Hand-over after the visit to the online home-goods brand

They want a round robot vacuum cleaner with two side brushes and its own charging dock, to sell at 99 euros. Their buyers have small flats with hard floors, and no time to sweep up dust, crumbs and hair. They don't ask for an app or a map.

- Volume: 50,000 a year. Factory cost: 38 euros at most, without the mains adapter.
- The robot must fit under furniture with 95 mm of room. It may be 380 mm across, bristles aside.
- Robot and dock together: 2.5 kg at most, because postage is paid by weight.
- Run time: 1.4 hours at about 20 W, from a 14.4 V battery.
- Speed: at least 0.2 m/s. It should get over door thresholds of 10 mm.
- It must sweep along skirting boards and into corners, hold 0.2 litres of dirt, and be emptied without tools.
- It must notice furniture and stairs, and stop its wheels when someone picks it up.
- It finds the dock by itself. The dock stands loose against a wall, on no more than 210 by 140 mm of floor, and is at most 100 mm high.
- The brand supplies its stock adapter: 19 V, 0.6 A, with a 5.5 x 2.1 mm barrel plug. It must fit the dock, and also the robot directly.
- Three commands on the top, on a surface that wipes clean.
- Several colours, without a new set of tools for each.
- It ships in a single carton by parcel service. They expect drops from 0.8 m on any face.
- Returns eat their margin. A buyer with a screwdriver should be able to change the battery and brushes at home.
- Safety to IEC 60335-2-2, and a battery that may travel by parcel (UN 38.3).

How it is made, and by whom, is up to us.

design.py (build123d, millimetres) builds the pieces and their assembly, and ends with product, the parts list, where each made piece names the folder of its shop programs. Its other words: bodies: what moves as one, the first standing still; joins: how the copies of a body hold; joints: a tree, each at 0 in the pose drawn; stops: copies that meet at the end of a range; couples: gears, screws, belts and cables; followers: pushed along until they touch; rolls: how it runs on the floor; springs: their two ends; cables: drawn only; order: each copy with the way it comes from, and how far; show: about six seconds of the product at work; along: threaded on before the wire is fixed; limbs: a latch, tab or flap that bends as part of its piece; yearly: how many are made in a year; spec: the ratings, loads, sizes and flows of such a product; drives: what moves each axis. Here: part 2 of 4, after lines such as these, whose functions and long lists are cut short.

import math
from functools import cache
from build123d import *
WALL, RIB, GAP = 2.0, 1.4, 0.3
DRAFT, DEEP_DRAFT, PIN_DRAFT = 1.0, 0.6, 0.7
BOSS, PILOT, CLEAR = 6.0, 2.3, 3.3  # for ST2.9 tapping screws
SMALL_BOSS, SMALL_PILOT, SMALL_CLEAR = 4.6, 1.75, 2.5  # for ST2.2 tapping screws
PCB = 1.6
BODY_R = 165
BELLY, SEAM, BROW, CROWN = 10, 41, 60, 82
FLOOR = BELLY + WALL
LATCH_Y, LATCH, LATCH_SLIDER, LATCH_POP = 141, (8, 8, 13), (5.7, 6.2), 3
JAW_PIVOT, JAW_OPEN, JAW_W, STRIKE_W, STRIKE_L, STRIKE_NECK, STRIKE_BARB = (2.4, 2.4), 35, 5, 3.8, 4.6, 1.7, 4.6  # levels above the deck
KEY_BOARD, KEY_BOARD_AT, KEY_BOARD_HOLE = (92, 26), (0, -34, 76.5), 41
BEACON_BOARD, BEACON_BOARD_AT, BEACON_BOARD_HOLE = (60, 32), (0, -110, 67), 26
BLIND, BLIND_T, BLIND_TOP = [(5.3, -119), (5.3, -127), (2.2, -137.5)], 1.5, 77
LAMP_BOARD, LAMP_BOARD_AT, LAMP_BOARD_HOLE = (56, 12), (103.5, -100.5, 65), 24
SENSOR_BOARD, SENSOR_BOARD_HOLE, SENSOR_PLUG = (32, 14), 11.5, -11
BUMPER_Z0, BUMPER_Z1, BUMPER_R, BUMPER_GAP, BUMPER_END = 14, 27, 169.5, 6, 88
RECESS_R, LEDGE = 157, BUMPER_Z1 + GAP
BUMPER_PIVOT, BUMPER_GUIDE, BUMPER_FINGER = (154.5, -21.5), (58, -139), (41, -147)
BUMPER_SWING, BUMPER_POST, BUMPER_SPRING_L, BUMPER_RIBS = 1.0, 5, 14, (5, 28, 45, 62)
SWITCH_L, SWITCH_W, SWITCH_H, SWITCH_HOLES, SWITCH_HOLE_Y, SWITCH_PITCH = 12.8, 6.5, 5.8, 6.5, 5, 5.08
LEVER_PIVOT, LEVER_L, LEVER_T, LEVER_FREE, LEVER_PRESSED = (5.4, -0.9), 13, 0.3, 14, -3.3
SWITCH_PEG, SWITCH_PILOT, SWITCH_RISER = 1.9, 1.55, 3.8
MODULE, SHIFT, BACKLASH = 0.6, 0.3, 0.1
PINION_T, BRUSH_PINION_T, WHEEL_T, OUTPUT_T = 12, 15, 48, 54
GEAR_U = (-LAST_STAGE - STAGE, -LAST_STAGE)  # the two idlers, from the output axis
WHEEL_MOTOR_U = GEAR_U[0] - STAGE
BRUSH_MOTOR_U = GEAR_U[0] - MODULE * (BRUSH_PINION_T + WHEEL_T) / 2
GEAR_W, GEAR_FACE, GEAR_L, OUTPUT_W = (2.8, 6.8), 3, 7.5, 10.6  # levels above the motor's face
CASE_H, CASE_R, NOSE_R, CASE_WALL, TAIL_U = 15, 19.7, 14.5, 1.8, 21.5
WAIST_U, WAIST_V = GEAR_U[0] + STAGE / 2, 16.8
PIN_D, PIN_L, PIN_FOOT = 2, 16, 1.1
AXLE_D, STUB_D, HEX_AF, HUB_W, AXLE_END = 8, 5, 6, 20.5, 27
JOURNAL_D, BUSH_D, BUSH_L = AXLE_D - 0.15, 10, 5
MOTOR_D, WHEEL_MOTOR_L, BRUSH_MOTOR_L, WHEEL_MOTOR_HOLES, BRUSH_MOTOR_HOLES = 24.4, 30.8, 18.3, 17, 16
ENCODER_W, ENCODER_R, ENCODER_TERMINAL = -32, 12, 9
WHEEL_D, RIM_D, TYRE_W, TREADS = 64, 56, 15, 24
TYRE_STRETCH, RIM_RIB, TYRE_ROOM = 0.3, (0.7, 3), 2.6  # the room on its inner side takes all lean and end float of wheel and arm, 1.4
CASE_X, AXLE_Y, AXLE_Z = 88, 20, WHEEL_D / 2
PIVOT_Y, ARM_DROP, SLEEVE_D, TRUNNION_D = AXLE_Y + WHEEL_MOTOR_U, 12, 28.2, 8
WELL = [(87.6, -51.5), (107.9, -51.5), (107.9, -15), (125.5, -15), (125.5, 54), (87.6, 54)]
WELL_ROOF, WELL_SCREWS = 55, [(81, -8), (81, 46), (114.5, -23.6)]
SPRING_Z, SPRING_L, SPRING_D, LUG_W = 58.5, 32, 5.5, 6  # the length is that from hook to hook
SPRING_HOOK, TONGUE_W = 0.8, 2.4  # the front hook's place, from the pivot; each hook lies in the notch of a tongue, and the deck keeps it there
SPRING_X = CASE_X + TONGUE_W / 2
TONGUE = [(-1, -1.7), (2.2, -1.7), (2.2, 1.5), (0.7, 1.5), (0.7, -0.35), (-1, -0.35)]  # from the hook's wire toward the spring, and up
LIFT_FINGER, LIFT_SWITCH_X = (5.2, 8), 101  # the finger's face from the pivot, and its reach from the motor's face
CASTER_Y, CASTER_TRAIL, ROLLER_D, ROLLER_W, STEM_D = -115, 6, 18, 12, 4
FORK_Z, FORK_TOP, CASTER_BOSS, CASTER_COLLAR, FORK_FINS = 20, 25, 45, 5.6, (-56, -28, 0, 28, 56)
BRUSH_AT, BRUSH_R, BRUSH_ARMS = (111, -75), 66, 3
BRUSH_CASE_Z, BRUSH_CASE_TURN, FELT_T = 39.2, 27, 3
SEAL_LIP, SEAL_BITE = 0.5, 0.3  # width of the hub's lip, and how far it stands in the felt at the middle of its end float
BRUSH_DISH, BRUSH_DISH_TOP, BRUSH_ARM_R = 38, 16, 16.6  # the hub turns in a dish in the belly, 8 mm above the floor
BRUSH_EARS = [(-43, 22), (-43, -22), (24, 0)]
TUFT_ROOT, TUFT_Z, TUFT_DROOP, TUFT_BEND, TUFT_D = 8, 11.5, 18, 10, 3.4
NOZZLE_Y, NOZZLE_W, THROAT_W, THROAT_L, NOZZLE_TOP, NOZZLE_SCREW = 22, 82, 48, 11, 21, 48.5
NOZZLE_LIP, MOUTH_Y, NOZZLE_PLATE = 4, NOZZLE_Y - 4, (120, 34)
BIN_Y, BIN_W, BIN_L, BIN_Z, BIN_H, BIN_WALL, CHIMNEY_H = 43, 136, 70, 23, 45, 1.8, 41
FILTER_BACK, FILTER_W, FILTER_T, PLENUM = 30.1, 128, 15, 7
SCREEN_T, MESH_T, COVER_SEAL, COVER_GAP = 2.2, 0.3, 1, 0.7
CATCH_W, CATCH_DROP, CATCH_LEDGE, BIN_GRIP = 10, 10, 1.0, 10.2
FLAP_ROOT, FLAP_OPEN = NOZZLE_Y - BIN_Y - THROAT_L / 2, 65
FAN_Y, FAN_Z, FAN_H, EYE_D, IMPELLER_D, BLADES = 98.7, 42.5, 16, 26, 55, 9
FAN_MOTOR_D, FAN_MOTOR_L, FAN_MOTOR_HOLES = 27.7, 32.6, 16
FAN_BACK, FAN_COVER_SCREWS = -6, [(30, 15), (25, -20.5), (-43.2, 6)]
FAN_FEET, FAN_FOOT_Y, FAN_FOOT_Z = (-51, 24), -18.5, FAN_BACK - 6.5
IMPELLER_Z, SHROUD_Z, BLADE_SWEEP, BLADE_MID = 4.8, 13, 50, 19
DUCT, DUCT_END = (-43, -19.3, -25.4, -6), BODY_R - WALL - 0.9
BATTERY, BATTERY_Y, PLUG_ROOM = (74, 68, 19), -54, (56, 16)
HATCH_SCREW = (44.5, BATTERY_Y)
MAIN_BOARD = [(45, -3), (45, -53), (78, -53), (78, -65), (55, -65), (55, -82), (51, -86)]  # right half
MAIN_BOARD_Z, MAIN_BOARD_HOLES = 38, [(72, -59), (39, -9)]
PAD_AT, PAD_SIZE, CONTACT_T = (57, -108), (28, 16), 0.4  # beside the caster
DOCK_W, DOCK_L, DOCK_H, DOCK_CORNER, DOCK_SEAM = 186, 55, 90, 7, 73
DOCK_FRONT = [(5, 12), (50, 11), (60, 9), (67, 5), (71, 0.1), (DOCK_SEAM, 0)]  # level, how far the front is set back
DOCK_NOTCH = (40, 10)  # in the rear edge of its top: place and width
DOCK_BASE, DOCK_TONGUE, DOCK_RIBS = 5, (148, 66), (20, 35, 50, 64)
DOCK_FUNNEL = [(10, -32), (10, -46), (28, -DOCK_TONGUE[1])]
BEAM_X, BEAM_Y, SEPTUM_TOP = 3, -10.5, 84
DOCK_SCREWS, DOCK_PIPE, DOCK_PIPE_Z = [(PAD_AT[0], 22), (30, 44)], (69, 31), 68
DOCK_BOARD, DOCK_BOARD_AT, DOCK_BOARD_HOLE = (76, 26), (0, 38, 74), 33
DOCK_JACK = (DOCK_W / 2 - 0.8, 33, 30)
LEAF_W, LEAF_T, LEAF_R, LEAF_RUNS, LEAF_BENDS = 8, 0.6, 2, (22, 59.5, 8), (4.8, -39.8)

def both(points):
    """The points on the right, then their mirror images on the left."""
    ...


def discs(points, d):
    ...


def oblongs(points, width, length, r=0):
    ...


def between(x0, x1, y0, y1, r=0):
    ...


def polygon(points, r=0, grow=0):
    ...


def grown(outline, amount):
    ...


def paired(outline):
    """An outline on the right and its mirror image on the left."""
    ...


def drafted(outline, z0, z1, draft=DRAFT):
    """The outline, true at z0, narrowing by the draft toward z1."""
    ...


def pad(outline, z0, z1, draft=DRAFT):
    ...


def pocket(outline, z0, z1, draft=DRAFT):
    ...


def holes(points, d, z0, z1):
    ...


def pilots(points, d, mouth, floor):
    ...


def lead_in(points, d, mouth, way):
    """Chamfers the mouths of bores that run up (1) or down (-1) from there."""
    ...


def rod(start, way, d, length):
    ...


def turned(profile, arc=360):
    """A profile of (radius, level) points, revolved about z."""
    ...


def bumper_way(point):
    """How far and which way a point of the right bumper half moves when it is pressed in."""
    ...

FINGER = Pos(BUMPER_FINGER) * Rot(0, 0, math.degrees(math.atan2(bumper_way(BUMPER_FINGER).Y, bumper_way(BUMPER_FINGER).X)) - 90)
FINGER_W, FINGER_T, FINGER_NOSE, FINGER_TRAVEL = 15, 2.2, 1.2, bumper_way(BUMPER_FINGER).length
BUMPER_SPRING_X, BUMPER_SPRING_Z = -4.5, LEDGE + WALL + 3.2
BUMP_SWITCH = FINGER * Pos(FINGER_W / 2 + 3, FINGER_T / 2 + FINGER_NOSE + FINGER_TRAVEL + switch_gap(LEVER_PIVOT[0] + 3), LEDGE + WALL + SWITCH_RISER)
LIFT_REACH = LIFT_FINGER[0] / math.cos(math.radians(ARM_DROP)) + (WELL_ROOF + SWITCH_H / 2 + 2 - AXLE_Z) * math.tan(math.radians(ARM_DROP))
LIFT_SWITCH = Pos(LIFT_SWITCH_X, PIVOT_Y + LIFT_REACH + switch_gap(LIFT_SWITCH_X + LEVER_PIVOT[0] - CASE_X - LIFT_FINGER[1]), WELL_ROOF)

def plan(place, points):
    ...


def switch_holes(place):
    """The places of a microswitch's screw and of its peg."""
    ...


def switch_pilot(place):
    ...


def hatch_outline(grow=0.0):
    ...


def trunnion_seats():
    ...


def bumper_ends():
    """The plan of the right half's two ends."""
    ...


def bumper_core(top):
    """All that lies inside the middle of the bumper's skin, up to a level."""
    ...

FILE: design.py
@cache
def make_bumper_right():
    z0, z1, r = BUMPER_Z0, BUMPER_Z1, BUMPER_R
    skin = [(RECESS_R + 4.5, z1), (BODY_R + 0.2, z1), (r - 1.1, z1 - 2.4), (r - 1.05, z1 - 3.4), (r - 0.2, z1 - 3.8), (r, z0)]
    hollow = [(r - 1.8, z0), (r - 2, z1 - 5), (BODY_R - 0.4, z1 - WALL), (RECESS_R + 4.5, z1 - WALL)]
    ends, way, wall = bumper_ends(), bumper_way(BUMPER_GUIDE), -bumper_way((0, 0))  # wall: the middle of the chassis, seen from the half when it is pressed in
    with BuildPart() as bumper:
        add(turned(skin + [(RECESS_R + 4.3, z0)], 90).rotate(Axis.Z, -90))
        add(drafted(ends, z0, z1 + 1), mode=Mode.INTERSECT)
        add(turned(hollow + [(RECESS_R, z1 - WALL), (RECESS_R, z0)], 90).rotate(Axis.Z, -90) & drafted(grown(ends, -1.8), z0, z1)[0], mode=Mode.SUBTRACT)
        # a deep flange, and ribs that take a knock straight into the chassis wall, the nose's first
        inside = discs([(0, 0)], 2 * BODY_R - 3) & between(BUMPER_GAP, BODY_R, -BODY_R, BUMPER_PIVOT[1])
        pad(inside - discs([wall], 2 * RECESS_R + 1.4), z1 - WALL, z1, 0)
        ribs = Sketch([Rot(0, 0, angle) * between(-0.65, 0.65, -r, 2 - RECESS_R) for angle in BUMPER_RIBS]) - discs([wall + (0.25, 0)], 2 * RECESS_R)
        add([rib & bumper_core(z1 - 1) for rib in drafted(ribs, z1 - 1, z0, DEEP_DRAFT)])
        # pivot eye, guide tab and finger
        finger = plan(FINGER, [(-8, FINGER_T / 2), (8, FINGER_T / 2)])
        tab = polygon([finger[0], finger[1], (BUMPER_GUIDE[0] - 4, BUMPER_GUIDE[1] + 6), (BUMPER_GUIDE[0] + 8, BUMPER_GUIDE[1] + 4), (BUMPER_GUIDE[0] + 8, -BODY_R), (finger[0][0], -BODY_R)])
        pad(tab & discs([(0, 0)], 2 * BODY_R - 3), z1 - WALL, z1, 0)
        pad(discs([BUMPER_PIVOT], 13), z1 - WALL, z1, 0)
        holes([BUMPER_PIVOT], BUMPER_POST + 0.2, z1 - WALL, z1)
        with BuildSketch(Plane.XY.offset(z1 - WALL)):
            slack = way.normalized() * 0.15
            SlotCenterPoint(Vector(BUMPER_GUIDE) - way / 2 - slack * 2, Vector(BUMPER_GUIDE) - slack, BUMPER_POST + 0.3)
        extrude(amount=WALL, mode=Mode.SUBTRACT)
        nose = between(FINGER_W / 2 - 1.8, FINGER_W / 2, 0, FINGER_T / 2 + FINGER_NOSE + 0.1)  # it presses the lever at two thirds of its length
        pad(FINGER * (oblongs([(0, 0.03)], FINGER_W, FINGER_T + 0.06) + nose), z1 - WALL, BUMP_SWITCH.position.Z + SWITCH_H, DEEP_DRAFT)
        add(FINGER * rod((BUMPER_SPRING_X, 0, BUMPER_SPRING_Z), (0, 1, 0), 3.4, 3.1))
    return bumper.part


def make_bumper_left():
    with BuildPart() as bumper:
        add(make_bumper_right())
        mirror(about=Plane.YZ, mode=Mode.REPLACE)
    return bumper.part


def make_battery_hatch():
    # Flush with the belly, on two screws
    with BuildPart() as hatch:
        pad(hatch_outline(), BELLY, FLOOR)
        pad(discs(both([HATCH_SCREW]), 9.4), BELLY, FLOOR + 2.5)
        pocket(discs(both([HATCH_SCREW]), 6.2), BELLY, FLOOR + 0.7)
        holes(both([HATCH_SCREW]), CLEAR, FLOOR, FLOOR + 2.5)
    return hatch.part


# ---------------------------------------------------------------- gear trains
# In a gear case the output axis is z, the motor lies toward -x and its face at z = 0.


def toothed(teeth, shift, phase=0.0):
    """An involute spur gear of 20 degrees; at phase 0 a tooth points along x."""
    pressure, pitch_r = math.radians(20), MODULE * teeth / 2
    base, tip, root = pitch_r * math.cos(pressure), pitch_r + MODULE * (0.95 + shift), pitch_r - MODULE * (1.25 - shift)
    involute = lambda angle: math.tan(angle) - angle
    thick = MODULE * (math.pi / 2 + 2 * shift * math.tan(pressure)) - BACKLASH / 2
    half = lambda r: thick / (2 * pitch_r) + involute(pressure) - involute(math.acos(min(base / r, 1)))
    polar = lambda r, angle: (r * math.cos(angle), r * math.sin(angle))
    low = max(base, root) if base - root > 0.2 else root
    edges, step = [], 2 * math.pi / teeth
    for k in range(teeth):
        middle = (k + phase) * step
        for side in (-1, 1):
            flank = [polar(r, middle + side * half(r)) for r in (low, (low + tip) / 2, tip)]
            edges.append(Edge.make_three_point_arc(*flank))
            if low > root:
                edges.append(Edge.make_line(polar(root, middle + side * half(low)), flank[0]))
        edges.append(Edge.make_line(polar(tip, middle - half(tip)), polar(tip, middle + half(tip))))
        edges.append(Edge.make_line(polar(root, middle + half(low)), polar(root, middle + step - half(low))))
    return Sketch([Face(Wire(edges))])


def hexagon(across_flats):
    with BuildSketch() as sketch:
        RegularPolygon(across_flats / 2, 6, major_radius=False)
    return sketch.sketch


def motor_pinion(teeth):
    with BuildPart() as pinion:
        pad(toothed(teeth, SHIFT, 0.5), GEAR_W[0] - 0.3, GEAR_W[1] - 0.3, 0)
        holes([(0, 0)], 1.96, 0, GEAR_W[1])  # pressed over the shaft's knurl
    return pinion.part


def make_wheel_pinion():
    return motor_pinion(PINION_T)


def make_brush_pinion():
    return motor_pinion(BRUSH_PINION_T)


def make_compound_gear():
    with BuildPart() as gear:
        pad(toothed(WHEEL_T, -SHIFT), 0, GEAR_FACE, 0)
        pocket(discs([(0, 0)], 23.5), GEAR_FACE, 1.8)
        pad(toothed(PINION_T, SHIFT, 0.5), 1.8, GEAR_L, 0)
        holes([(0, 0)], PIN_D + 0.1, 0, GEAR_L)
    return gear.part


def make_output_gear():
    top = GEAR_W[1] + GEAR_L
    with BuildPart() as gear:
        pad(toothed(OUTPUT_T, -SHIFT), OUTPUT_W, top, 0)
        pocket(discs([(0, 0)], 27), top, OUTPUT_W + 2)
        pad(discs([(0, 0)], AXLE_D + 2), OUTPUT_W + 2, top)
        pad(discs([(0, 0)], JOURNAL_D), top, HUB_W, 0)
        pad(hexagon(HEX_AF), HUB_W, AXLE_END, DEEP_DRAFT)
        pad(discs([(0, 0)], STUB_D), OUTPUT_W, OUTPUT_W - 4.5, 0)
        pilots([(0, 0)], PILOT, AXLE_END, OUTPUT_W - 4.5)
    return gear.part


def case_outline(motor_u, inset=0.0):
    nose, wide = NOSE_R - inset, CASE_R - inset
    lean = math.asin((CASE_R - NOSE_R) / (WAIST_U - motor_u))
    dx, dy = -math.sin(lean), math.cos(lean)
    with BuildSketch() as sketch:
        with BuildLine():
            ThreePointArc((motor_u + nose * dx, nose * dy), (motor_u - nose, 0), (motor_u + nose * dx, -nose * dy))
            ThreePointArc((0, wide), (wide, 0), (0, -wide))
            for side in (1, -1):
                Line((motor_u + nose * dx, side * nose * dy), (WAIST_U + wide * dx, side * wide * dy))
                TangentArc((WAIST_U + wide * dx, side * wide * dy), (WAIST_U, side * wide), tangent=(dy, -side * dx))
                Line((WAIST_U, side * wide), (0, side * wide))
        make_face()
    return sketch.sketch


def case_screws(motor_u):
    return [(motor_u - 10.6, 0), (WAIST_U, WAIST_V), (WAIST_U, -WAIST_V)]


def gear_tray(motor_u, motor_holes, screw_d):
    """Features that the cases of wheel and brush share."""
    pad(case_outline(motor_u), 0, CASE_H)
    pocket(case_outline(motor_u, CASE_WALL), CASE_H, WALL)
    pad(discs(case_screws(motor_u), SMALL_BOSS + 0.4), WALL, CASE_H)
    pilots(case_screws(motor_u), SMALL_PILOT, CASE_H, WALL)
    for u, level in zip(GEAR_U, GEAR_W):
        pad(discs([(u, 0)], 5), WALL, level - 0.2)
    holes([(u, 0) for u in GEAR_U], PIN_D + 0.04, PIN_FOOT, CASE_H)  # each pin slides in, and is shut in by the cap, which carries its other end
    pad(discs([(0, 0)], STUB_D + 3.4), WALL, OUTPUT_W - 0.2)
    pocket(discs([(0, 0)], STUB_D + 0.3), OUTPUT_W - 0.2, WALL, PIN_DRAFT)
    lead_in([(0, 0)], STUB_D + 0.3, OUTPUT_W - 0.2, -1)
    holes([(motor_u, 0)], 6.6, 0, WALL)
    holes([(motor_u, side * motor_holes / 2) for side in (1, -1)], screw_d + 0.3, 0, WALL)


def gear_cap(motor_u, boss_d, bore):
    """Features that the caps of wheel and brush share."""
    top = CASE_H + WALL
    pad(case_outline(motor_u, 0.25), CASE_H, top)
    for u, level in zip(GEAR_U, GEAR_W):
        pad(discs([(u, 0)], 5), CASE_H, level + GEAR_L + 0.2)
    pad(discs([(u, 0) for u in GEAR_U], 4.6), top, PIN_FOOT + PIN_L + 1.3)
    holes([(u, 0) for u in GEAR_U], PIN_D + 0.05, 0, PIN_FOOT + PIN_L + 0.15)
    for end in (GEAR_W[1] + GEAR_L + 0.2, HUB_W - GAP):
        pad(discs([(0, 0)], boss_d), CASE_H, end)
    holes([(0, 0)], bore, 0, HUB_W)
    for u, level in zip(GEAR_U, GEAR_W):
        lead_in([(u, 0)], PIN_D + 0.05, level + GEAR_L + 0.2, 1)
    holes(case_screws(motor_u), SMALL_CLEAR, CASE_H, top)


@cache
def make_wheel_case_right():
    lug = SPRING_Z - AXLE_Z
    with BuildPart() as case:
        gear_tray(WHEEL_MOTOR_U, WHEEL_MOTOR_HOLES, 3)
        # the tail boss is the stop of the drop
        pad(discs([(TAIL_U, 0)], BOSS), 0, CASE_H)
        pilots([(TAIL_U, 0)], SMALL_PILOT, CASE_H, WALL)
        # the sleeve round the motor is the inner trunnion
        pad(discs([(WHEEL_MOTOR_U, 0)], SLEEVE_D), 0, -4.5)
        pocket(discs([(WHEEL_MOTOR_U, 0)], MOTOR_D + 0.6), -4.5, 0)
        # lug for the spring, and finger for the lift switch
        hook = WHEEL_MOTOR_U + SPRING_HOOK
        pad(between(WHEEL_MOTOR_U - LUG_W / 2, hook - 0.5, NOSE_R - 1, lug + 2.8, 1), 0, 2.9, 0)
        pad(Pos(hook, lug) * polygon(TONGUE), 0, TONGUE_W, 0)
        face, reach = WHEEL_MOTOR_U + LIFT_FINGER[0], LIFT_FINGER[1]
        pad(between(face - 2.4, face + 0.06, NOSE_R - 1, lug - 4), 0, reach, DEEP_DRAFT)
        pad(between(face - 2, face, lug - 4.5, lug + 3.2), reach - 3, reach, 0)
    return case.part


def make_wheel_case_left():
    with BuildPart() as case:
        add(make_wheel_case_right())
        mirror(about=Plane.XZ, mode=Mode.REPLACE)
    return case.part


def make_wheel_case_cap():
    top, wall = CASE_H + WALL, WELL[1][0] - CASE_X
    with BuildPart() as cap:
        gear_cap(WHEEL_MOTOR_U, BUSH_D + 3.6, AXLE_D + 0.4)
        # the axle's bush is pressed in, down to a shoulder
        holes([(0, 0)], BUSH_D - 0.08, HUB_W - GAP - BUSH_L, HUB_W)
        lead_in([(0, 0)], BUSH_D - 0.08, HUB_W - GAP, -1)
        pad(discs([(TAIL_U, 0)], BOSS - 0.5), CASE_H, top)
        holes([(TAIL_U, 0)], SMALL_CLEAR, CASE_H, top)
        # outer trunnion
        pad(discs([(WHEEL_MOTOR_U, 0)], TRUNNION_D + 2.6), top, wall - GAP)
        pad(discs([(WHEEL_MOTOR_U, 0)], TRUNNION_D), wall - GAP, wall + 2.6, 0)
        pocket(discs([(WHEEL_MOTOR_U, 0)], TRUNNION_D - 3), CASE_H, wall + 1)
    return cap.part


def make_brush_case():
    with BuildPart() as case:
        gear_tray(BRUSH_MOTOR_U, BRUSH_MOTOR_HOLES, 2)
        ears = [between(u - 4, u + 4, math.copysign(NOSE_R, v), v + math.copysign(4, v), 3) if v else between(CASE_R - 4, u + 4, -4, 4, 3) for u, v in BRUSH_EARS]
        pad(Sketch(ears), 0, WALL)
        holes(BRUSH_EARS, CLEAR, 0, WALL)
    return case.part


def make_brush_case_cap():
    with BuildPart() as cap:
        gear_cap(BRUSH_MOTOR_U, AXLE_D + 3.6, JOURNAL_D + 0.2)
    return cap.part


def make_hair_seal():
    with BuildPart() as seal:
        pad(discs([(0, 0)], 25) - discs([(0, 0)], AXLE_D + 4), 0, FELT_T, 0)
    return seal.part


# ---------------------------------------------------------------- wheels, brushes and caster


def hub_socket():
    """The hexagon socket that carries the torque, and the seat of the screw that only keeps the hub on the output gear."""
    pocket(hexagon(HEX_AF + 0.1), HUB_W, AXLE_END, DEEP_DRAFT)
    lead_in([(0, 0)], HEX_AF + 0.5, HUB_W, 1)
    holes([(0, 0)], CLEAR, AXLE_END, AXLE_END + 3)


def tyre_keys(grow):
    return Sketch([Rot(0, 0, 60 * k) * oblongs([(RIM_D / 2, 0)], 1.8 + grow, 2 + grow) for k in range(6)])


def make_wheel_hub():
    # A ribbed disc; six keys carry the tyre round, and a rib keeps it from walking off
    middle, end = HUB_W + TYRE_W / 2, HUB_W + TYRE_W
    with BuildPart() as hub:
        for to in (HUB_W, end):
            pad(discs([(0, 0)], RIM_D) + tyre_keys(0), middle, to)
            pad(discs([(0, 0)], RIM_D + 2 * RIM_RIB[0]), middle, middle + math.copysign(RIM_RIB[1] / 2, to - middle))
        pocket(discs([(0, 0)], RIM_D - 3.6), HUB_W, AXLE_END)
        pocket(discs([(0, 0)], RIM_D - 3.6), end, AXLE_END + WALL)
        pad(discs([(0, 0)], 10.6), AXLE_END, HUB_W)
        pad(Sketch([Rot(0, 0, 36 * k) * between(4.6, RIM_D / 2 - 1.2, -0.65, 0.65) for k in range(10)]), AXLE_END + WALL, end - 2)
        pad(discs([(0, 0)], 10.6), AXLE_END + WALL, end - 2)
        pocket(discs([(0, 0)], 7.4), end - 2, AXLE_END + WALL)
        hub_socket()
    return hub.part


def make_tyre():
    # Gaps right across the tread hook over a square edge, and lie clear of the hub's keys; half a percent of stretch holds it on the hub, and what that adds to its radius the load takes off
    middle, end, base = HUB_W + TYRE_W / 2, HUB_W + TYRE_W, WHEEL_D - 4.4
    with BuildPart() as tyre:
        for to in (HUB_W, end):
            pad(discs([(0, 0)], WHEEL_D), middle, to)
        gaps = Sketch([Rot(0, 0, 360 / TREADS * (k + 0.5)) * between(base / 2, WHEEL_D / 2 + 1, -1.6, 1.6) for k in range(TREADS)])
        for to in (HUB_W, end):
            pocket(gaps, to, middle + math.copysign(0.1, middle - to))
        pocket(discs([(0, 0)], RIM_D - TYRE_STRETCH) + tyre_keys(0.1), HUB_W, end, 0)
        holes([(0, 0)], RIM_D + 2 * RIM_RIB[0] - TYRE_STRETCH, middle - RIM_RIB[1] / 2 - 0.05, middle + RIM_RIB[1] / 2 + 0.05)
    return tyre.part


def well_hump(grow):
    return rod((CASE_X + HUB_W - TYRE_ROOM - 0.5 - grow, AXLE_Y, AXLE_Z), (1, 0, 0), WHEEL_D + 3 + 2 * grow, 40)


@cache
def make_wheel_cover_right():
    # Closes the wheel well, caps the trunnions and carries spring and lift switch
    wheel, roof = between(CASE_X + HUB_W - TYRE_ROOM, WELL[3][0], WELL[3][1], WELL[4][1], 1), WELL_ROOF - WALL
    anchor = PIVOT_Y + SPRING_HOOK + SPRING_L
    with BuildPart() as cover:
        pad(polygon(WELL, 3, WALL), AXLE_Z, WELL_ROOF, DEEP_DRAFT)
        add(drafted(grown(wheel, WALL - 0.1), AXLE_Z, CROWN, DEEP_DRAFT)[0] & well_hump(WALL))
        # each ear lies between two cheeks, which carry a load on the top into the wall
        ears = lambda half, r: Sketch([between(*((x - 4, WELL[0][0] - 1) if x < WELL[0][0] else (WELL[1][0] + 1, x + 4)), y - half, y + half, r) for x, y in WELL_SCREWS])
        add([ear - gap for ear, gap in zip(drafted(ears(5.2, 0.5), AXLE_Z, AXLE_Z + 9), [drafted(oblongs([screw], 16, 7.2), AXLE_Z + 10, AXLE_Z + WALL)[0] for screw in WELL_SCREWS])])
        holes(WELL_SCREWS, CLEAR, AXLE_Z, AXLE_Z + WALL)
        pocket(polygon(WELL, 1, 0.2), AXLE_Z, roof, DEEP_DRAFT)
        add(drafted(grown(wheel, 0.1), AXLE_Z, CROWN, DEEP_DRAFT)[0] & well_hump(0), mode=Mode.SUBTRACT)
        add(trunnion_seats(), mode=Mode.SUBTRACT)
        # the arm bears on this pad under the robot's weight
        pad(between(WELL[0][0] - 1, CASE_X + 5, AXLE_Y - 4.8, AXLE_Y - 3.2), roof, AXLE_Z + CASE_R)
        pocket(between(WELL[0][0] + 0.1, CASE_X + LIFT_FINGER[1] + 0.7, PIVOT_Y - LUG_W / 2 - 0.6, PIVOT_Y + LIFT_REACH + 0.2), WELL_ROOF, roof, 0)
        # post and tongue for the spring's rear hook; the core forms the tongue's underside through a window
        pad(between(SPRING_X - 1.7, SPRING_X + 1.7, anchor + 0.5, anchor + 5), WELL_ROOF, SPRING_Z + TONGUE[2][1])
        with BuildSketch(Plane.YZ.offset(SPRING_X)):
            add(polygon([(anchor - y, SPRING_Z + z) for y, z in TONGUE]))
        extrude(amount=TONGUE_W / 2, both=True)
        pocket(between(SPRING_X - 1.5, SPRING_X + 1.5, anchor - TONGUE[1][0] - 0.4, anchor + 0.6), roof, SPRING_Z + TONGUE[0][1], 0)
        # seat of the lift switch
        screw, peg = switch_holes(LIFT_SWITCH)
        pad(discs([peg], SWITCH_PEG), WELL_ROOF, WELL_ROOF + 3, 0)
        pad(discs([screw], SMALL_BOSS), roof, roof - 2.1)
        add(switch_pilot(LIFT_SWITCH), mode=Mode.SUBTRACT)
    return cover.part


def make_wheel_cover_left():
    with BuildPart() as cover:
        add(make_wheel_cover_right())
        mirror(about=Plane.YZ, mode=Mode.REPLACE)
    return cover.part


def tuft_place(arm):
    """In the brush hub, whose z points to the floor."""
    return Rot(0, 0, 360 / BRUSH_ARMS * arm) * Pos(TUFT_ROOT, 0, BRUSH_CASE_Z - TUFT_Z) * Rot(0, -TUFT_DROOP, 0)

@cache
def make_tuft():
    # Nylon bristles that fan out along x, as the floor bends them up by 8 mm; in seven strands
    bound, free = 12, BRUSH_R - TUFT_ROOT - 12
    with BuildPart() as tuft:
        add(rod((0, 0, 0), (1, 0, 0), TUFT_D, bound + 1))
        for k in range(-3, 4):
            start, way = Vector(bound, 0.33 * k, 0.3 * (-1) ** k), Vector(1, 0, 0).rotate(Axis.Z, 3 * k).rotate(Axis.Y, TUFT_BEND)
            add(Solid.make_cone(0.6, 1.05, free, Plane(start, z_dir=way)))
    return tuft.part


def make_brush_hub():
    top, low = CASE_H + WALL + FELT_T - SEAL_BITE, AXLE_END + 4.2
    with BuildPart() as hub:
        # A cup whose lip wipes the hair seal, and whose cone rides up on an edge. It is of elastomer: its three arms fold away, and its socket slips before a tooth breaks
        add(turned([(0, AXLE_END + 1.6), (3.4, AXLE_END + 1.6), (3.5, low), (6, low), (12, low - 1.8), (12.1, low - 2.2), (11.9, top), (11.9 - SEAL_LIP, top), (10.1, top + WALL), (9.9, AXLE_END + 0.4), (5.3, AXLE_END + 0.4), (5.1, HUB_W), (0, HUB_W)]))
        add([tuft_place(arm) * rod((-1.2, 0, 0), (1, 0, 0), TUFT_D + 2.4, 12) for arm in range(BRUSH_ARMS)])
        add(rod((0, 0, 0), (0, 0, 1), 2 * BRUSH_ARM_R, BRUSH_CASE_Z), mode=Mode.INTERSECT)
        add([tuft_place(arm) * rod((0, 0, 0), (1, 0, 0), TUFT_D, 12) for arm in range(BRUSH_ARMS)], mode=Mode.SUBTRACT)
        hub_socket()
    return hub.part


def make_caster_fork():
    # A skirt, two trailing cheeks, and fins that lift the nose onto a 10 mm threshold
    cheek, axle_z = ROLLER_W / 2 + 0.3, ROLLER_D / 2
    with BuildPart() as fork:
        add(turned([(0, FORK_Z), (15.6, FORK_Z), (15.9, BELLY + 2), (17.7, BELLY + 2), (17.4, FORK_Z + 2.4), (4.1, FORK_Z + 2.4), (4, FORK_TOP), (0, FORK_TOP)]))
        with BuildSketch(Plane.YZ.offset(cheek - 0.2)):
            with Locations((CASTER_TRAIL, axle_z)):
                Circle(4)
            Polygon((CASTER_TRAIL - 3.5, axle_z - 1.9), (CASTER_TRAIL + 4, axle_z + 0.3), (CASTER_TRAIL + 5, FORK_Z + 1), (CASTER_TRAIL - 11, FORK_Z + 1), align=None)
        side = extrude(amount=3.4, mode=Mode.PRIVATE) & drafted(between(cheek, cheek + 3, -20, 20), FORK_Z + 1, 0, DEEP_DRAFT)[0]
        add([side, side.mirror(Plane.YZ)])
        fins = Sketch([Rot(0, 0, angle) * between(-0.9, 0.9, -17, -5.2 - abs(angle) / 20) for angle in FORK_FINS])
        cone = turned([(0, 3.5), (5.5, 3.5), (16.8, BELLY + 2.2), (16.6, FORK_Z + 1), (0, FORK_Z + 1)])
        add([fin & cone for fin in drafted(fins, FORK_Z + 1, 3, DEEP_DRAFT)])
        add(rod((-12, CASTER_TRAIL, axle_z), (1, 0, 0), 2.93, 24), mode=Mode.SUBTRACT)
        holes([(0, 0)], STEM_D - 0.08, FORK_Z, FORK_TOP)
    return fork.part


def make_caster_roller():
    # Crowned, and cored out from both sides
    r, half = ROLLER_D / 2, ROLLER_W / 2
    with BuildPart() as roller:
        with BuildSketch(Plane.XZ):
            with BuildLine():
                ThreePointArc((r - 1.2, half), (r, 0), (r - 1.2, -half))
                Polyline((r - 1.2, -half), (r - 2.6, -half), (r - 2.8, -1), (3.3, -1), (3.2, -half), (1.6, -half), (1.6, half), (3.2, half), (3.3, 1), (r - 2.8, 1), (r - 2.6, half), (r - 1.2, half))
            make_face()
        revolve(axis=Axis.Z)
    return roller.part


STEM_L, STEM_HEAD, STEM_GROOVE = CASTER_BOSS - FORK_Z + 2.4, (7, 1.3), (3.2, CASTER_BOSS - FORK_Z + 0.2, 0.65)  # groove for DIN 6799 3.2


def make_caster_stem():
    # Pressed into the fork, and held in the chassis by a clip
    (head_d, head_h), (groove_d, groove_z, groove_w), r = STEM_HEAD, STEM_GROOVE, STEM_D / 2
    with BuildPart() as stem:
        add(turned([(0, -head_h), (head_d / 2 - 0.3, -head_h), (head_d / 2, 0.3 - head_h), (head_d / 2, 0), (r, 0), (r, STEM_L - 0.4), (r - 0.4, STEM_L), (0, STEM_L)]))
        pocket(discs([(0, 0)], head_d) - discs([(0, 0)], groove_d), groove_z, groove_z + groove_w, 0)
    return stem.part


# ---------------------------------------------------------------- nozzle, bin and fan

SCRAPER_Y, SCRAPER_W = NOZZLE_Y + 6, NOZZLE_W - 1
NOZZLE_GATE = (0, MOUTH_Y - 3)
SCRAPER = [(0, BELLY), (7, BELLY), (7, BELLY - 1.2), (1.1, BELLY - 1.2), (-1, 0.4), (-1.9, 0.4)]


def make_nozzle_plate():
    # Its lips lie inside the tyres' outline, so that the wheels lift them over a threshold
    low, outline = NOZZLE_LIP, oblongs([(0, NOZZLE_Y + 3)], *NOZZLE_PLATE, 7)
    with BuildPart() as plate:
        pad(outline, BELLY, low, 30)
        pocket(grown(outline, -2.3), BELLY, low + WALL, 30)
        pad(between(-NOZZLE_W / 2 - 1.9, NOZZLE_W / 2 + 1.9, MOUTH_Y - 1.9, SCRAPER_Y + 4, 2) + discs([NOZZLE_GATE], 3.6), low + WALL, BELLY)
        pad(discs(both([(NOZZLE_SCREW, NOZZLE_Y)]), 8.4), low + WALL, BELLY)
        pocket(between(-NOZZLE_W / 2, NOZZLE_W / 2, MOUTH_Y, SCRAPER_Y + 1.4, 0.5), low, BELLY)
        pocket(between(-SCRAPER_W / 2 - GAP, SCRAPER_W / 2 + GAP, SCRAPER_Y, SCRAPER_Y + 7.3), BELLY, BELLY - 1.05, 0)
        pocket(discs(both([(NOZZLE_SCREW, NOZZLE_Y)]), 5.2), low, BELLY - 1.4)
        holes(both([(NOZZLE_SCREW, NOZZLE_Y)]), SMALL_CLEAR, low, BELLY)
    return plate.part


def make_scraper():
    with BuildPart() as scraper:
        with BuildSketch(Plane.YZ):
            Polygon(*SCRAPER, align=None)
        extrude(amount=SCRAPER_W / 2, both=True)
    return scraper.part


def make_nozzle_gasket():
    # Soft open-cell foam: a third of squeeze takes 1.5 N, which the lid gives through the bin's grip
    with BuildPart() as gasket:
        pad(oblongs([(0, 0)], THROAT_W + 6, THROAT_L + 6, 5) - oblongs([(0, 0)], THROAT_W, THROAT_L, 3), 0, 3, 0)
    return gasket.part


def make_fan_gasket():
    # One on either side of the bin's outlet
    with BuildPart() as gasket:
        pad(discs([(0, 0)], EYE_D + 9) - discs([(0, 0)], EYE_D), 0, 4, 0)
    return gasket.part


def bin_outline(grow=0.0):
    return oblongs([(0, 0)], BIN_W + 2 * grow, BIN_L + 2 * grow, 6 + grow)


def throat(grow=0.0):
    return oblongs([(0, NOZZLE_Y - BIN_Y)], THROAT_W + 2 * grow, THROAT_L + 2 * grow, 3 + grow)


def make_bin():
    with BuildPart() as box:
        pad(bin_outline(), BIN_H, 0, DEEP_DRAFT)
        chamfer(box.edges().group_by(Axis.Z)[0], 1.4)  # leads it past the fan's gasket
        pad(oblongs([(0, 0)], BIN_W + 2 * CATCH_LEDGE + 0.2, CATCH_W), BIN_H, BIN_H - CATCH_DROP, DEEP_DRAFT)  # ledges for the cover's catches
        pocket(bin_outline(-BIN_WALL), BIN_H, BIN_WALL, DEEP_DRAFT)
        # the inlet chimney keeps the dirt in; the flap's root lies on its ribs
        pad(throat(BIN_WALL), BIN_WALL, CHIMNEY_H, DEEP_DRAFT)
        pad(oblongs([(k * (THROAT_W / 2 - 6), (0.5 - BIN_L / 2 + FLAP_ROOT) / 2) for k in (-1, 0, 1)], 2, BIN_L / 2 + FLAP_ROOT - 1.5), BIN_WALL, CHIMNEY_H, DEEP_DRAFT)
        pocket(throat(), 0, CHIMNEY_H, DEEP_DRAFT)
        # guides that hold screen and filter against the gasket
        pad(oblongs(both([(BIN_W / 2 - 4.3, FILTER_BACK - FILTER_T - SCREEN_T - 1)]), 6, 2), BIN_WALL, BIN_H - 14, DEEP_DRAFT)
        add(rod((0, BIN_L / 2 - 4, FAN_Z - BIN_Z), (0, 1, 0), EYE_D, 5), mode=Mode.SUBTRACT)
    return box.part


def make_flap():
    with BuildPart() as flap:
        pad(between(-THROAT_W / 2 - 1.6, THROAT_W / 2 + 1.6, FLAP_ROOT - 4.5, FLAP_ROOT + THROAT_L + 1.6, 3), 0, 0.5, 0)
    return flap.part


def make_bin_cover():
    arm, barb, under = BIN_W / 2 + CATCH_LEDGE + GAP, BIN_W / 2 + CATCH_LEDGE - 0.8, -CATCH_DROP - COVER_GAP
    with BuildPart() as cover:
        pad(bin_outline() + oblongs([(0, 0)], 2 * arm + 2.9, CATCH_W + 4), 0, BIN_WALL)
        # spigot
        pad(bin_outline(-BIN_WALL - 0.15), 0, -3)
        pocket(bin_outline(-BIN_WALL - 1.45), -3, 0)
        pad(oblongs(both([(FILTER_W / 4, FILTER_BACK - (FILTER_T + SCREEN_T) / 2)]), RIB, FILTER_T + SCREEN_T), 0, -COVER_GAP)  # they hold filter and screen down
        # catches that a fingernail springs open, each with a window over its barb
        pad(oblongs(both([(arm + 0.7, 0)]), 1.4, CATCH_W), 0, under - 4, DEEP_DRAFT)
        with BuildSketch(Plane.XZ):
            Polygon((arm + 0.4, under), (barb, under), (barb, under - 0.9), (arm + 0.4, under - 3.5), align=None)
            mirror(about=Plane.YZ)
        extrude(amount=3, both=True)
        pocket(oblongs(both([(arm - 0.65, 0)]), 1.9, 6.8), BIN_WALL, under, DEEP_DRAFT)
        # hollow grip, on which the shut lid bears, and into which the flap opens
        pad(oblongs([(0, -15)], 60, 30, 4), BIN_WALL, BIN_GRIP)
        pocket(oblongs([(0, -15)], 60 - 2 * BIN_WALL, 30 - 2 * BIN_WALL, 4 - BIN_WALL), 0, BIN_GRIP - BIN_WALL)
    return cover.part


def make_cover_gasket():
    # Soft foam on the bin's rim, which the cover's catches squeeze by 30%
    with BuildPart() as gasket:
        pad(bin_outline() - bin_outline(-BIN_WALL), 0, COVER_SEAL, 0)
    return gasket.part


FILTER_H, FILTER_EYE = BIN_H - BIN_WALL - GAP, (0, FAN_Z - BIN_Z - BIN_WALL)


def filter_outline(inset=0.0):
    return oblongs([(0, FILTER_H / 2)], FILTER_W - 2 * inset, FILTER_H - 2 * inset)


def make_filter_frame():
    # A shut tray behind the pleats, so that all air to the fan has passed them
    with BuildPart() as frame:
        pad(filter_outline(), 0, FILTER_T)
        pocket(filter_outline(1.5), FILTER_T, 1.4)
        pad(oblongs(both([(41, FILTER_H / 2 + k * 11) for k in (1, -1)]), 38, 1.3), 1.4, PLENUM)
        holes([FILTER_EYE], EYE_D, 0, 1.4)
    return frame.part


def make_filter_pleats():
    # Potted into the frame all round
    width, high, count = FILTER_W - 3.4, FILTER_H - 3.4, 20
    folds = [(-width / 2 + width * k / (2 * count), PLENUM + 6.8 * (k % 2)) for k in range(2 * count + 1)]
    with BuildPart() as pleats:
        with BuildSketch(Plane.XZ.offset(-FILTER_H / 2)):
            Polygon(*folds, *[(x, z + 1) for x, z in reversed(folds)], align=None)
        extrude(amount=high / 2, both=True)
    return pleats.part


def make_screen_frame():
    # The washable screen that keeps hair and fluff out of the pleats
    panes, bar = 4, 2
    pitch = (FILTER_W - 12 + bar) / panes
    with BuildPart() as frame:
        pad(filter_outline(), 0, SCREEN_T)
        pocket(mesh_outline(0.2), SCREEN_T, SCREEN_T - MESH_T, 0)
        pocket(oblongs([(pitch * (k - (panes - 1) / 2), FILTER_H / 2) for k in range(panes)], pitch - bar, FILTER_H - 8, 1.5), SCREEN_T, 0)
    return frame.part


def mesh_outline(grow=0.0):
    return oblongs([(0, FILTER_H / 2)], FILTER_W - 8 + 2 * grow, FILTER_H - 4 + 2 * grow)


def make_screen_mesh():
    with BuildPart() as mesh:
        pad(mesh_outline(), SCREEN_T - MESH_T, SCREEN_T, 0)
    return mesh.part


def volute(grow=0.0):
    """The fan's spiral chamber, which ends in a corner at the exhaust duct."""
    low, high = IMPELLER_D / 2 + 1 + grow, IMPELLER_D / 2 + 3.5 + grow
    wide, tongue, foot = 1 - DUCT[0] + grow, DUCT[1] + GAP + grow, DUCT[2] - GAP - grow
    with BuildSketch() as sketch:
        with BuildLine():
            ThreePointArc((0, -low), ((low + high) / 2, (high - low) / 2), (0, high))
            RadiusArc((0, high), (-wide, high - wide), -wide)
            Polyline((-wide, high - wide), (-wide, foot), (tongue, foot), (tongue, -math.sqrt(low ** 2 - tongue ** 2)))
            RadiusArc((tongue, -math.sqrt(low ** 2 - tongue ** 2)), (0, -low), -low)
        make_face()
    return sketch.sketch


def make_fan_scroll():
    floor, y, z, end = FAN_BACK + WALL, FAN_FOOT_Y, FAN_FOOT_Z, FAN_Y - BODY_R
    with BuildPart() as scroll:
        pad(volute(1.9), FAN_BACK, FAN_H, DEEP_DRAFT)
        pad(discs(FAN_COVER_SCREWS, SMALL_BOSS + 0.5), FAN_BACK, FAN_H, DEEP_DRAFT)
        pocket(volute(), FAN_H, floor, DEEP_DRAFT)
        pilots(FAN_COVER_SCREWS, SMALL_PILOT, FAN_H, WALL)
        pocket(discs(FAN_COVER_SCREWS, 2.2), FAN_BACK, WALL - 1.5)
        # the motor's seat stands forward, so that the spiral runs on behind the impeller: 128 mm2 at its top, where 3 l/s pass
        pad(discs([(0, 0)], FAN_MOTOR_D + 8), floor, WALL)
        pocket(discs([(0, 0)], FAN_MOTOR_D + 4), FAN_BACK, 0)
        holes([(0, 0)], 10.2, 0, WALL)
        holes(both([(FAN_MOTOR_HOLES / 2, 0)]), 2.8, 0, WALL)
        pocket(oblongs([(-21.5, 3)], 5, 8, 2), FAN_BACK, floor, 0)  # a tenth of the clean exhaust blows along the motor
        # feet, slotted for their screws
        pad(oblongs([(x - math.copysign(1.5, x), y + 1.25) for x in FAN_FEET], 12, 2.6), FAN_BACK, z - 4, DEEP_DRAFT)
        add([rod((x, y - 1, z), (0, 1, 0), CLEAR, 5) for x in FAN_FEET], mode=Mode.SUBTRACT)
        pocket(oblongs([(x, y + 1.25) for x in FAN_FEET], CLEAR, 5), z, z - 5, 0)
        # the duct to the grille, cut to the curve of the rear wall
        add(drafted(grown(between(*DUCT, 1), 1.8), FAN_BACK, end, DEEP_DRAFT)[0] & rod((0, -FAN_Z, FAN_Y), (0, 1, 0), 2 * DUCT_END, FAN_Z))
        pocket(between(*DUCT, 1), floor, end, DEEP_DRAFT)
    return scroll.part


GASKET_SEAT = Pos(0, 0, FAN_H + WALL + 0.25) * Rot(-DEEP_DRAFT, 0, 0)  # it leans as the bin's wall does


def make_fan_cover():
    with BuildPart() as cover:
        pad(volute(1.7) + discs(FAN_COVER_SCREWS, SMALL_BOSS + 0.2), FAN_H, FAN_H + WALL, 0)
        holes(FAN_COVER_SCREWS, SMALL_CLEAR, FAN_H, FAN_H + WALL)
        add([GASKET_SEAT * seat for seat in drafted(discs([(0, 0)], EYE_D + 10), -1, 0)])
        # four bars keep even a small child's fingers out of the eye while the bin is away
        pocket(discs([(0, 0)], EYE_D) - oblongs(both([(2.74, 0), (8.22, 0)]), 1.4, EYE_D), FAN_H, FAN_H + WALL + 1, 0)
    return cover.part


def blade_line():
    return Edge.make_three_point_arc(*[Vector(r, 0).rotate(Axis.Z, -BLADE_SWEEP * share) for r, share in ((EYE_D / 2, 0), (BLADE_MID, 0.6), (IMPELLER_D / 2 - 0.8, 1))])


def shroud_pegs():
    return [tuple(Vector(BLADE_MID, 0).rotate(Axis.Z, 120 * k - BLADE_SWEEP * 0.6))[:2] for k in range(3)]


def make_impeller():
    with BuildSketch() as blade:
        SlotArc(blade_line(), 1.35)
    with BuildPart() as impeller:
        pad(discs([(0, 0)], IMPELLER_D), IMPELLER_Z, IMPELLER_Z + 1.4, 0)
        add(turned([(0, IMPELLER_Z + 1), (3.6, IMPELLER_Z + 1), (2.5, SHROUD_Z + 0.2), (0, SHROUD_Z + 0.2)]))
        pad(Sketch([Rot(0, 0, 360 / BLADES * k) * blade.sketch for k in range(BLADES)]), IMPELLER_Z + 1.4, SHROUD_Z)
        # three pegs centre the shroud; drawn as welded, without the energy directors on the blades
        pad(discs(shroud_pegs(), 1.1), SHROUD_Z, SHROUD_Z + 1.1, 0)
        # pressed over the shaft's knurl, down to the floor of the bore
        holes([(0, 0)], 2.24, IMPELLER_Z, SHROUD_Z - 1)
    return impeller.part


def make_impeller_shroud():
    eye, rim = EYE_D / 2, IMPELLER_D / 2
    with BuildPart() as shroud:
        add(turned([(eye, SHROUD_Z), (rim, SHROUD_Z), (rim, SHROUD_Z + 1.2), (eye + 1.3, SHROUD_Z + 1.2), (eye + 1.2, FAN_H - 0.6), (eye, FAN_H - 0.6)]))
        holes(shroud_pegs(), 1.2, SHROUD_Z, SHROUD_Z + 1.2)
    return shroud.part


# ---------------------------------------------------------------- dock


def dock_outline(front, depth=0.0, narrow=0.0):
    x, y0, y1, c = DOCK_W / 2 - depth - narrow, front + depth, DOCK_L - depth - narrow, DOCK_CORNER - depth * 0.6
    return polygon([(x - c, y0), (x, y0 + c), (x, y1 - c), (x - c, y1), (c - x, y1), (-x, y1 - c), (-x, y0 + c), (c - x, y0)])


def dock_tower_body(depth):
    rows = [(z + depth * (k == 0), front + depth * 0.25 * (2 < k < 5)) for k, (z, front) in enumerate(DOCK_FRONT)]
    with BuildPart() as body:
        loft([(Pos(0, 0, z) * dock_outline(front, depth, (DOCK_SEAM - z) * 0.015)).face() for z, front in rows], ruled=True)
    return body.part


def make_dock_tower():
    floor, pipes = DOCK_BASE + WALL, both([DOCK_PIPE])
    with BuildPart() as tower:
        add(dock_tower_body(0))
        add(dock_tower_body(WALL), mode=Mode.SUBTRACT)
        # bosses for the base, pipes for the cap's screws and holes for the contacts' wires
        pad(discs(both(DOCK_SCREWS), BOSS), floor, floor + 7.5)
        pilots(both(DOCK_SCREWS), PILOT, DOCK_BASE, floor + 6.3)
        pad(discs(pipes, 12), floor, DOCK_PIPE_Z, DEEP_DRAFT)
        pocket(discs(pipes, 8.2), DOCK_BASE, DOCK_PIPE_Z - WALL, DEEP_DRAFT)
        holes(pipes, CLEAR, DOCK_PIPE_Z - WALL, DOCK_PIPE_Z)
        holes(both([(DOCK_SCREWS[0][0], DOCK_SCREWS[0][1] + 8)]), 6, DOCK_BASE, floor)
        # a septum between the two beacon diodes gives a left and a right beam, which overlap in a lane of 6 degrees each way
        septum = drafted(between(-1.3, 1.3, 0, DOCK_BOARD_AT[1] - DOCK_BOARD[1] / 2 + 0.2), floor, SEPTUM_TOP, 0.52)[0]
        add([septum & dock_tower_body(1), septum & drafted(between(-5, 5, WALL + 0.5, DOCK_L), DOCK_SEAM - 1, SEPTUM_TOP)[0]])
        add(rod(DOCK_JACK, (1, 0, 0), 11, 2), mode=Mode.SUBTRACT)
        add(rod(DOCK_JACK, (-1, 0, 0), 8.1, 4), mode=Mode.SUBTRACT)
    return tower.part


def make_dock_cap():
    pipes, board_posts = both([DOCK_PIPE]), both([(DOCK_BOARD_HOLE, DOCK_BOARD_AT[1])])
    with BuildPart() as cap:
        pad(dock_outline(0), DOCK_SEAM, DOCK_H)
        chamfer(cap.edges().group_by(Axis.Z)[-1], 3.5)
        fillet(cap.edges().group_by(Axis.Z)[-1], 4)
        with BuildPart(mode=Mode.SUBTRACT) as room:
            pad(dock_outline(0, WALL), DOCK_SEAM, DOCK_H - WALL)
            chamfer(room.edges().group_by(Axis.Z)[-1], 2.6)
        pocket(oblongs([(DOCK_NOTCH[0], DOCK_L - 3)], DOCK_NOTCH[1], 12, 4), DOCK_H, DOCK_H - 0.8)
        # posts to the tower and for the board
        pad(discs(pipes, BOSS + 0.4), DOCK_H - WALL, DOCK_PIPE_Z, DEEP_DRAFT)
        pilots(pipes, PILOT, DOCK_PIPE_Z, DOCK_H - WALL)
        pad(discs(board_posts, SMALL_BOSS + 0.2), DOCK_H - WALL, DOCK_BOARD_AT[2] + PCB, DEEP_DRAFT)
        pilots(board_posts, SMALL_PILOT, DOCK_BOARD_AT[2] + PCB, DOCK_H - WALL)
    return cap.part


def make_dock_base():
    # Its forked tongue reaches under the robot, and leads the caster in from 22 mm to either side
    x, back, front, (tongue, reach) = DOCK_W / 2 - 1, DOCK_L - 1, DOCK_FRONT[0][1], DOCK_TONGUE
    half = [*DOCK_FUNNEL, (tongue / 2 - 6, -reach), (tongue / 2, front), (x - DOCK_CORNER, front), (x, front + DOCK_CORNER), (x, back - DOCK_CORNER), (x - DOCK_CORNER, back)]
    outline = half + [(-x, y) for x, y in reversed(half)]
    leaf, root = DOCK_SCREWS[0][0], DOCK_SCREWS[0][1] + LEAF_HOLE
    crest = root - sum(LEAF_RUNS[:2])
    with BuildPart() as base:
        pad(polygon(outline, 3), 1, DOCK_BASE)
        pocket(polygon(outline, 1.5, -1.6), 1, DOCK_BASE - WALL)
        pad(oblongs(both([(x, -10) for x in DOCK_RIBS]), RIB, 70), DOCK_BASE - WALL, 1)
        # a groove for each contact's root, and a window that its tip dips into
        pocket(oblongs(both([(leaf, root - 15.5)]), LEAF_W + 0.4, 32), DOCK_BASE, DOCK_BASE - LEAF_T, 0)
        pocket(oblongs(both([(leaf, crest - 7)]), LEAF_W + 1.5, 7, 1), DOCK_BASE, DOCK_BASE - WALL, 0)
        holes(both(DOCK_SCREWS), CLEAR, 0, DOCK_BASE)
        holes(both([DOCK_PIPE]), 8, 0, DOCK_BASE)
    return base.part


def bent_strip(runs, bends, radius, width, thickness):
    """A strip from the origin along x, its underside on z = 0; a positive bend turns it up."""
    with BuildPart() as strip:
        with BuildSketch(Plane.XZ):
            with BuildLine():
                for level in (0, thickness):
                    edge = Line((0, level), (runs[0], level))
                    for run, bend in zip(runs[1:], bends):
                        edge = JernArc(edge @ 1, edge % 1, radius + (thickness - level if bend > 0 else level), bend)
                        edge = Line(edge @ 1, edge @ 1 + (edge % 1) * run)
                    tip, last = (edge @ 1, None) if level == 0 else (tip, edge @ 1)
                Line(tip, last)
                Line((0, 0), (0, thickness))
            make_face()
        extrude(amount=width / 2, both=True)
    return strip.part


LEAF_HOLE = 11


def make_dock_contact():
    with BuildPart() as leaf:
        add(bent_strip(LEAF_RUNS, LEAF_BENDS, LEAF_R, LEAF_W, LEAF_T))
        holes([(LEAF_HOLE, 0)], CLEAR, -1, 1)
    return leaf.part


PAD_TAB, PAD_BEND_R = 6, 0.4
PAD_RUNS = (PAD_SIZE[0] / 2 - 0.7, WALL - 2 * PAD_BEND_R, 2.5)


def charging_pad(runs):
    with BuildPart() as contact:
        add(bent_strip(runs, (90, 90), PAD_BEND_R, PAD_TAB, CONTACT_T))
        mirror(about=Plane.YZ)
        pad(oblongs([(0, 0)], PAD_SIZE[0] - 4, PAD_SIZE[1], 2), 0, CONTACT_T, 0)
    return contact.part


def make_charging_pad():
    # Its two tabs pass through slots in the chassis and are folded over
    return charging_pad(PAD_RUNS)


# ---------------------------------------------------------------- boards


def board(outline, mounting=(), d=SMALL_CLEAR):
    with BuildPart() as blank:
        pad(outline, 0, PCB, 0)
        if mounting:
            holes(mounting, d, 0, PCB)
    return blank.part


def make_main_board():
    return board(polygon(MAIN_BOARD + [(-x, y) for x, y in reversed(MAIN_BOARD)], 1.5), both(MAIN_BOARD_HOLES), CLEAR)


def make_key_board():
    return board(oblongs([(0, 0)], *KEY_BOARD, 1.5), both([(KEY_BOARD_HOLE, 0)]))


def make_beacon_board():
    # Slotted for the deck's two blinds
    x, y = BLIND[0][0], BLIND[0][1] - BEACON_BOARD_AT[1]
    slots = paired(between(x - BLIND_T / 2 - 0.35, x + BLIND_T / 2 + 0.35, -BEACON_BOARD[1], y + 0.8, 1))
    return board(oblongs([(0, 0)], *BEACON_BOARD, 1.5) - slots, both([(BEACON_BOARD_HOLE, 0)]))


def make_lamp_board():
    return board(oblongs([(0, 0)], *LAMP_BOARD, 1.5), both([(LAMP_BOARD_HOLE, 0)]))


def make_sensor_board():
    return board(oblongs([(0, 0)], *SENSOR_BOARD, 1.5), [(SENSOR_BOARD_HOLE, 0)])


def make_dock_board():
    return board(oblongs([(0, 0)], *DOCK_BOARD, 1.5), both([(DOCK_BOARD_HOLE, 0)]))


ENCODER_BOARD, ENCODER_SHAFT_HOLE, ENCODER_LUG_HOLE = (-ENCODER_R, ENCODER_R, -8, 16), 4, 1.8


def make_encoder_board():
    with BuildPart() as blank:
        add(board(between(*ENCODER_BOARD, 1.5), [(0, 0)], ENCODER_SHAFT_HOLE))
        holes(both([(ENCODER_TERMINAL, 0)]), ENCODER_LUG_HOLE, 0, PCB)
    return blank.part


def make_key_pad():
    """Conductive foam between a key's electrode and the panel."""
    with BuildPart() as foam:
        pad(discs([(0, 0)], 12), 0, 4, 0)
    return foam.part


# ---------------------------------------------------------------- springs and bought parts


def coil(outer, wire, length):
    with BuildPart() as spring:
        pad(discs([(0, 0)], outer) - discs([(0, 0)], outer - 2 * wire), 0, length, 0)
    return spring.part


ARM_WIRE, BUMPER_WIRE, BUMPER_SPRING_D = 0.6, 0.4, 4.6


def make_arm_spring():
    return coil(SPRING_D, ARM_WIRE, SPRING_L)


def make_bumper_spring():
    return coil(BUMPER_SPRING_D, BUMPER_WIRE, BUMPER_SPRING_L)


def pan_screw(d, length, head_d, head_h, point):
    with BuildPart() as screw:
        add(turned([(0, -length), (d / 2 - point * 0.5, -length), (d / 2, point - length), (d / 2, 0), (head_d / 2, 0), (head_d / 2, head_h * 0.5), (head_d * 0.32, head_h), (0, head_h)]))
        pocket(oblongs([(0, 0)], d * 0.9, d * 0.22) + oblongs([(0, 0)], d * 0.22, d * 0.9), head_h, head_h * 0.4, 0)
    return screw.part


def make_flange_screw():
    with BuildPart() as screw:
        add(pan_screw(2.9, 9.5, 5.5, 2.8, 2.3))
        pad(discs([(0, 0)], 9), 0, 0.7, 0)
    return screw.part


def motor_can(d, length, boss_d, shaft_d, spacing, screw_d, lug):
    """Its face lies on z = 0."""
    with BuildPart() as can:
        Cylinder(d / 2, length, align=(Align.CENTER, Align.CENTER, Align.MAX))
        fillet(can.edges().filter_by(GeomType.CIRCLE), 0.8)
        pad(discs([(0, 0)], boss_d), 0, 1.6, 0)
        pad(discs(both([(lug, 0)]), 1.7), -length, -length - 4, 0)
        holes([(0, 0)], shaft_d + 0.1, 2, -length)
        holes([(0, side * spacing / 2) for side in (1, -1)], screw_d, 0, -3.5)
    return can.part


def motor_shaft(d, front, back):
    # Its front end has a straight knurl, 0.15 over the diameter, that pinion or impeller is pressed over; drawn plain
    with BuildPart() as shaft:
        pad(discs([(0, 0)], d), -back, front, 0)
    return shaft.part


def make_encoder_magnet():
    with BuildPart() as ring:
        pad(discs([(0, 0)], 12) - discs([(0, 0)], 2.04), 0, 2.5, 0)
    return ring.part


def make_microswitch():
    """It lies on z = 0; its lever stands off the face y = 0, toward -y."""
    with BuildPart() as switch:
        pad(between(-SWITCH_L / 2, SWITCH_L / 2, 0, SWITCH_W), 0, SWITCH_H, 0)
        pad(oblongs([(k * SWITCH_PITCH, SWITCH_W + 1.5) for k in (-1, 0, 1)], 0.9, 3.5), SWITCH_H / 2 - 0.3, SWITCH_H / 2 + 0.3, 0)
        holes(both([(SWITCH_HOLES / 2, SWITCH_HOLE_Y)]), 2.1, 0, SWITCH_H)
        for z0, z1 in ((0, SWITCH_H / 2 - 2.05), (SWITCH_H / 2 + 2.05, SWITCH_H)):
            pad(between(LEVER_PIVOT[0] - 0.7, SWITCH_L / 2, LEVER_PIVOT[1] - 0.3, 0), z0, z1, 0)
    return switch.part


def make_switch_lever():
    with BuildPart() as lever:
        pad(Pos(LEVER_PIVOT) * Rot(0, 0, LEVER_FREE) * between(-LEVER_L, 0, -LEVER_T / 2, LEVER_T / 2) + discs([LEVER_PIVOT], 0.6), SWITCH_H / 2 - 2, SWITCH_H / 2 + 2, 0)
    return lever.part


def make_bush():
    with BuildPart() as bush:
        pad(discs([(0, 0)], BUSH_D) - discs([(0, 0)], AXLE_D), 0, BUSH_L, 0)
        chamfer(bush.edges().filter_by(GeomType.CIRCLE), 0.2)
    return bush.part


def make_push_latch():
    """Its flange lies on z = 0; its spring and heart cam are inside, and its mouth keeps the jaws shut until the slider rises."""
    (width, length, depth), mouth = LATCH, JAW_PIVOT[1] + LATCH_POP - 1
    with BuildPart() as body:
        pad(oblongs([(0, 0)], width, length), -depth, mouth, 0)
        pad(oblongs([(0, 0)], width + 2, length + 2), 0, 0.6, 0)
        pocket(oblongs([(0, 0)], LATCH_SLIDER[0] + 0.1, LATCH_SLIDER[1] + 0.1), mouth, 4 - depth, 0)
        # two spring wings catch under the deck
        pocket(oblongs(both([(width / 2, 0)]), 1.2, 4), 0, 2 - depth, 0)
        with BuildSketch(Plane.XZ):
            Polygon((width / 2 - 0.6, 1.9 - depth), (width / 2, 1.9 - depth), (width / 2 + 0.5, -WALL - 0.05), (width / 2, -WALL - 0.05), align=None)
            mirror(about=Plane.YZ)
        extrude(amount=1.7, both=True)
    return body.part


def make_latch_slider():
    x, z = JAW_PIVOT
    with BuildPart() as slider:
        pad(oblongs([(0, 0)], *LATCH_SLIDER), 6 - LATCH[2], z, 0)
        pocket(oblongs(both([(x, 0)]), 1.6, JAW_W + 0.1), z, z - 0.55, 0)
    return slider.part


def make_latch_jaw():
    """It turns about y; its hook reaches toward -x, over a barb of the strike."""
    hook, reach = STRIKE_BARB - JAW_PIVOT[1] + 0.03, JAW_PIVOT[0] - STRIKE_NECK / 2 - 0.15
    with BuildPart() as jaw:
        with BuildSketch(Plane.XZ):
            Circle(0.45)
            Polygon((-0.4, 0), (0.4, 0), (0.4, hook + 0.9), (-0.6, hook + 0.9), (-reach, hook + 0.4), (-reach, hook), (-0.4, hook), align=None)
        extrude(amount=JAW_W / 2, both=True)
    return jaw.part


def make_battery():
    with BuildPart() as pack:
        Box(*BATTERY, align=(Align.CENTER, Align.CENTER, Align.MIN))
        fillet(pack.edges().filter_by(Axis.Y), 9)
    return pack.part


def make_rocker_switch():
    with BuildPart() as switch:
        pad(oblongs([(0, 0)], 19, 12.7), -11, 0, 0)
        pad(oblongs([(0, 0)], 21, 15), 0, 2, 0)
        pad(oblongs(both([(3.5, 0)]), 0.8, 4.8), -17.1, -11, 0)
        with BuildSketch(Plane.XZ):
            Polygon((-8.3, 2), (8.3, 2), (8.3, 5.1), (-8.3, 3), align=None)
        extrude(amount=5, both=True)
    return switch.part


def make_jack():
    """Socket for a 5.5 x 2.1 barrel plug."""
    with BuildPart() as jack:
        add(turned([(0, -13), (3.25, -13), (3.25, -8), (4, -8), (4, 0), (5, 0), (5, 2), (2.8, 2), (2.8, -7), (1, -7), (1, 1), (0, 1)]))
    return jack.part


def make_jack_nut():
    with BuildPart() as nut:
        pad(hexagon(10) - discs([(0, 0)], 8), 0, 2, 0)
    return nut.part


def make_clip():
    with BuildPart() as clip:
        pad(discs([(0, 0)], 7) - discs([(0, 0)], 3.2) - between(0, 4, -1.35, 1.35), 0, 0.6, 0)
    return clip.part


def plain_round(d, z0, z1, edge):
    with BuildPart() as piece:
        pad(discs([(0, 0)], d), z0, z1, 0)
        chamfer(piece.edges().filter_by(GeomType.CIRCLE), edge)
    return piece.part


def make_foot():
    with BuildPart() as foot:
        pad(discs([(0, 0)], 10), 0, -3, 15)
    return foot.part


# ---------------------------------------------------------------- where the copies stand

SIDES, SIDE = (-1, 1), {-1: "left", 1: "right"}
OVER = Rot(180, 0, 0)


def opposite(place):
    """The same place on the left, for a piece that is symmetric about its own yz plane."""
    plane, flip = Plane(place), lambda v: Vector(-v.X, v.Y, v.Z)
    return Location(Plane(flip(plane.origin), -flip(plane.x_dir), flip(plane.z_dir)))


def switch_places(right):
    return [opposite(right) * Pos(0, 0, SWITCH_H) * Rot(0, 180, 0), right]


def from_above(points, z):
    return [Pos(x, y, z) for x, y in points]
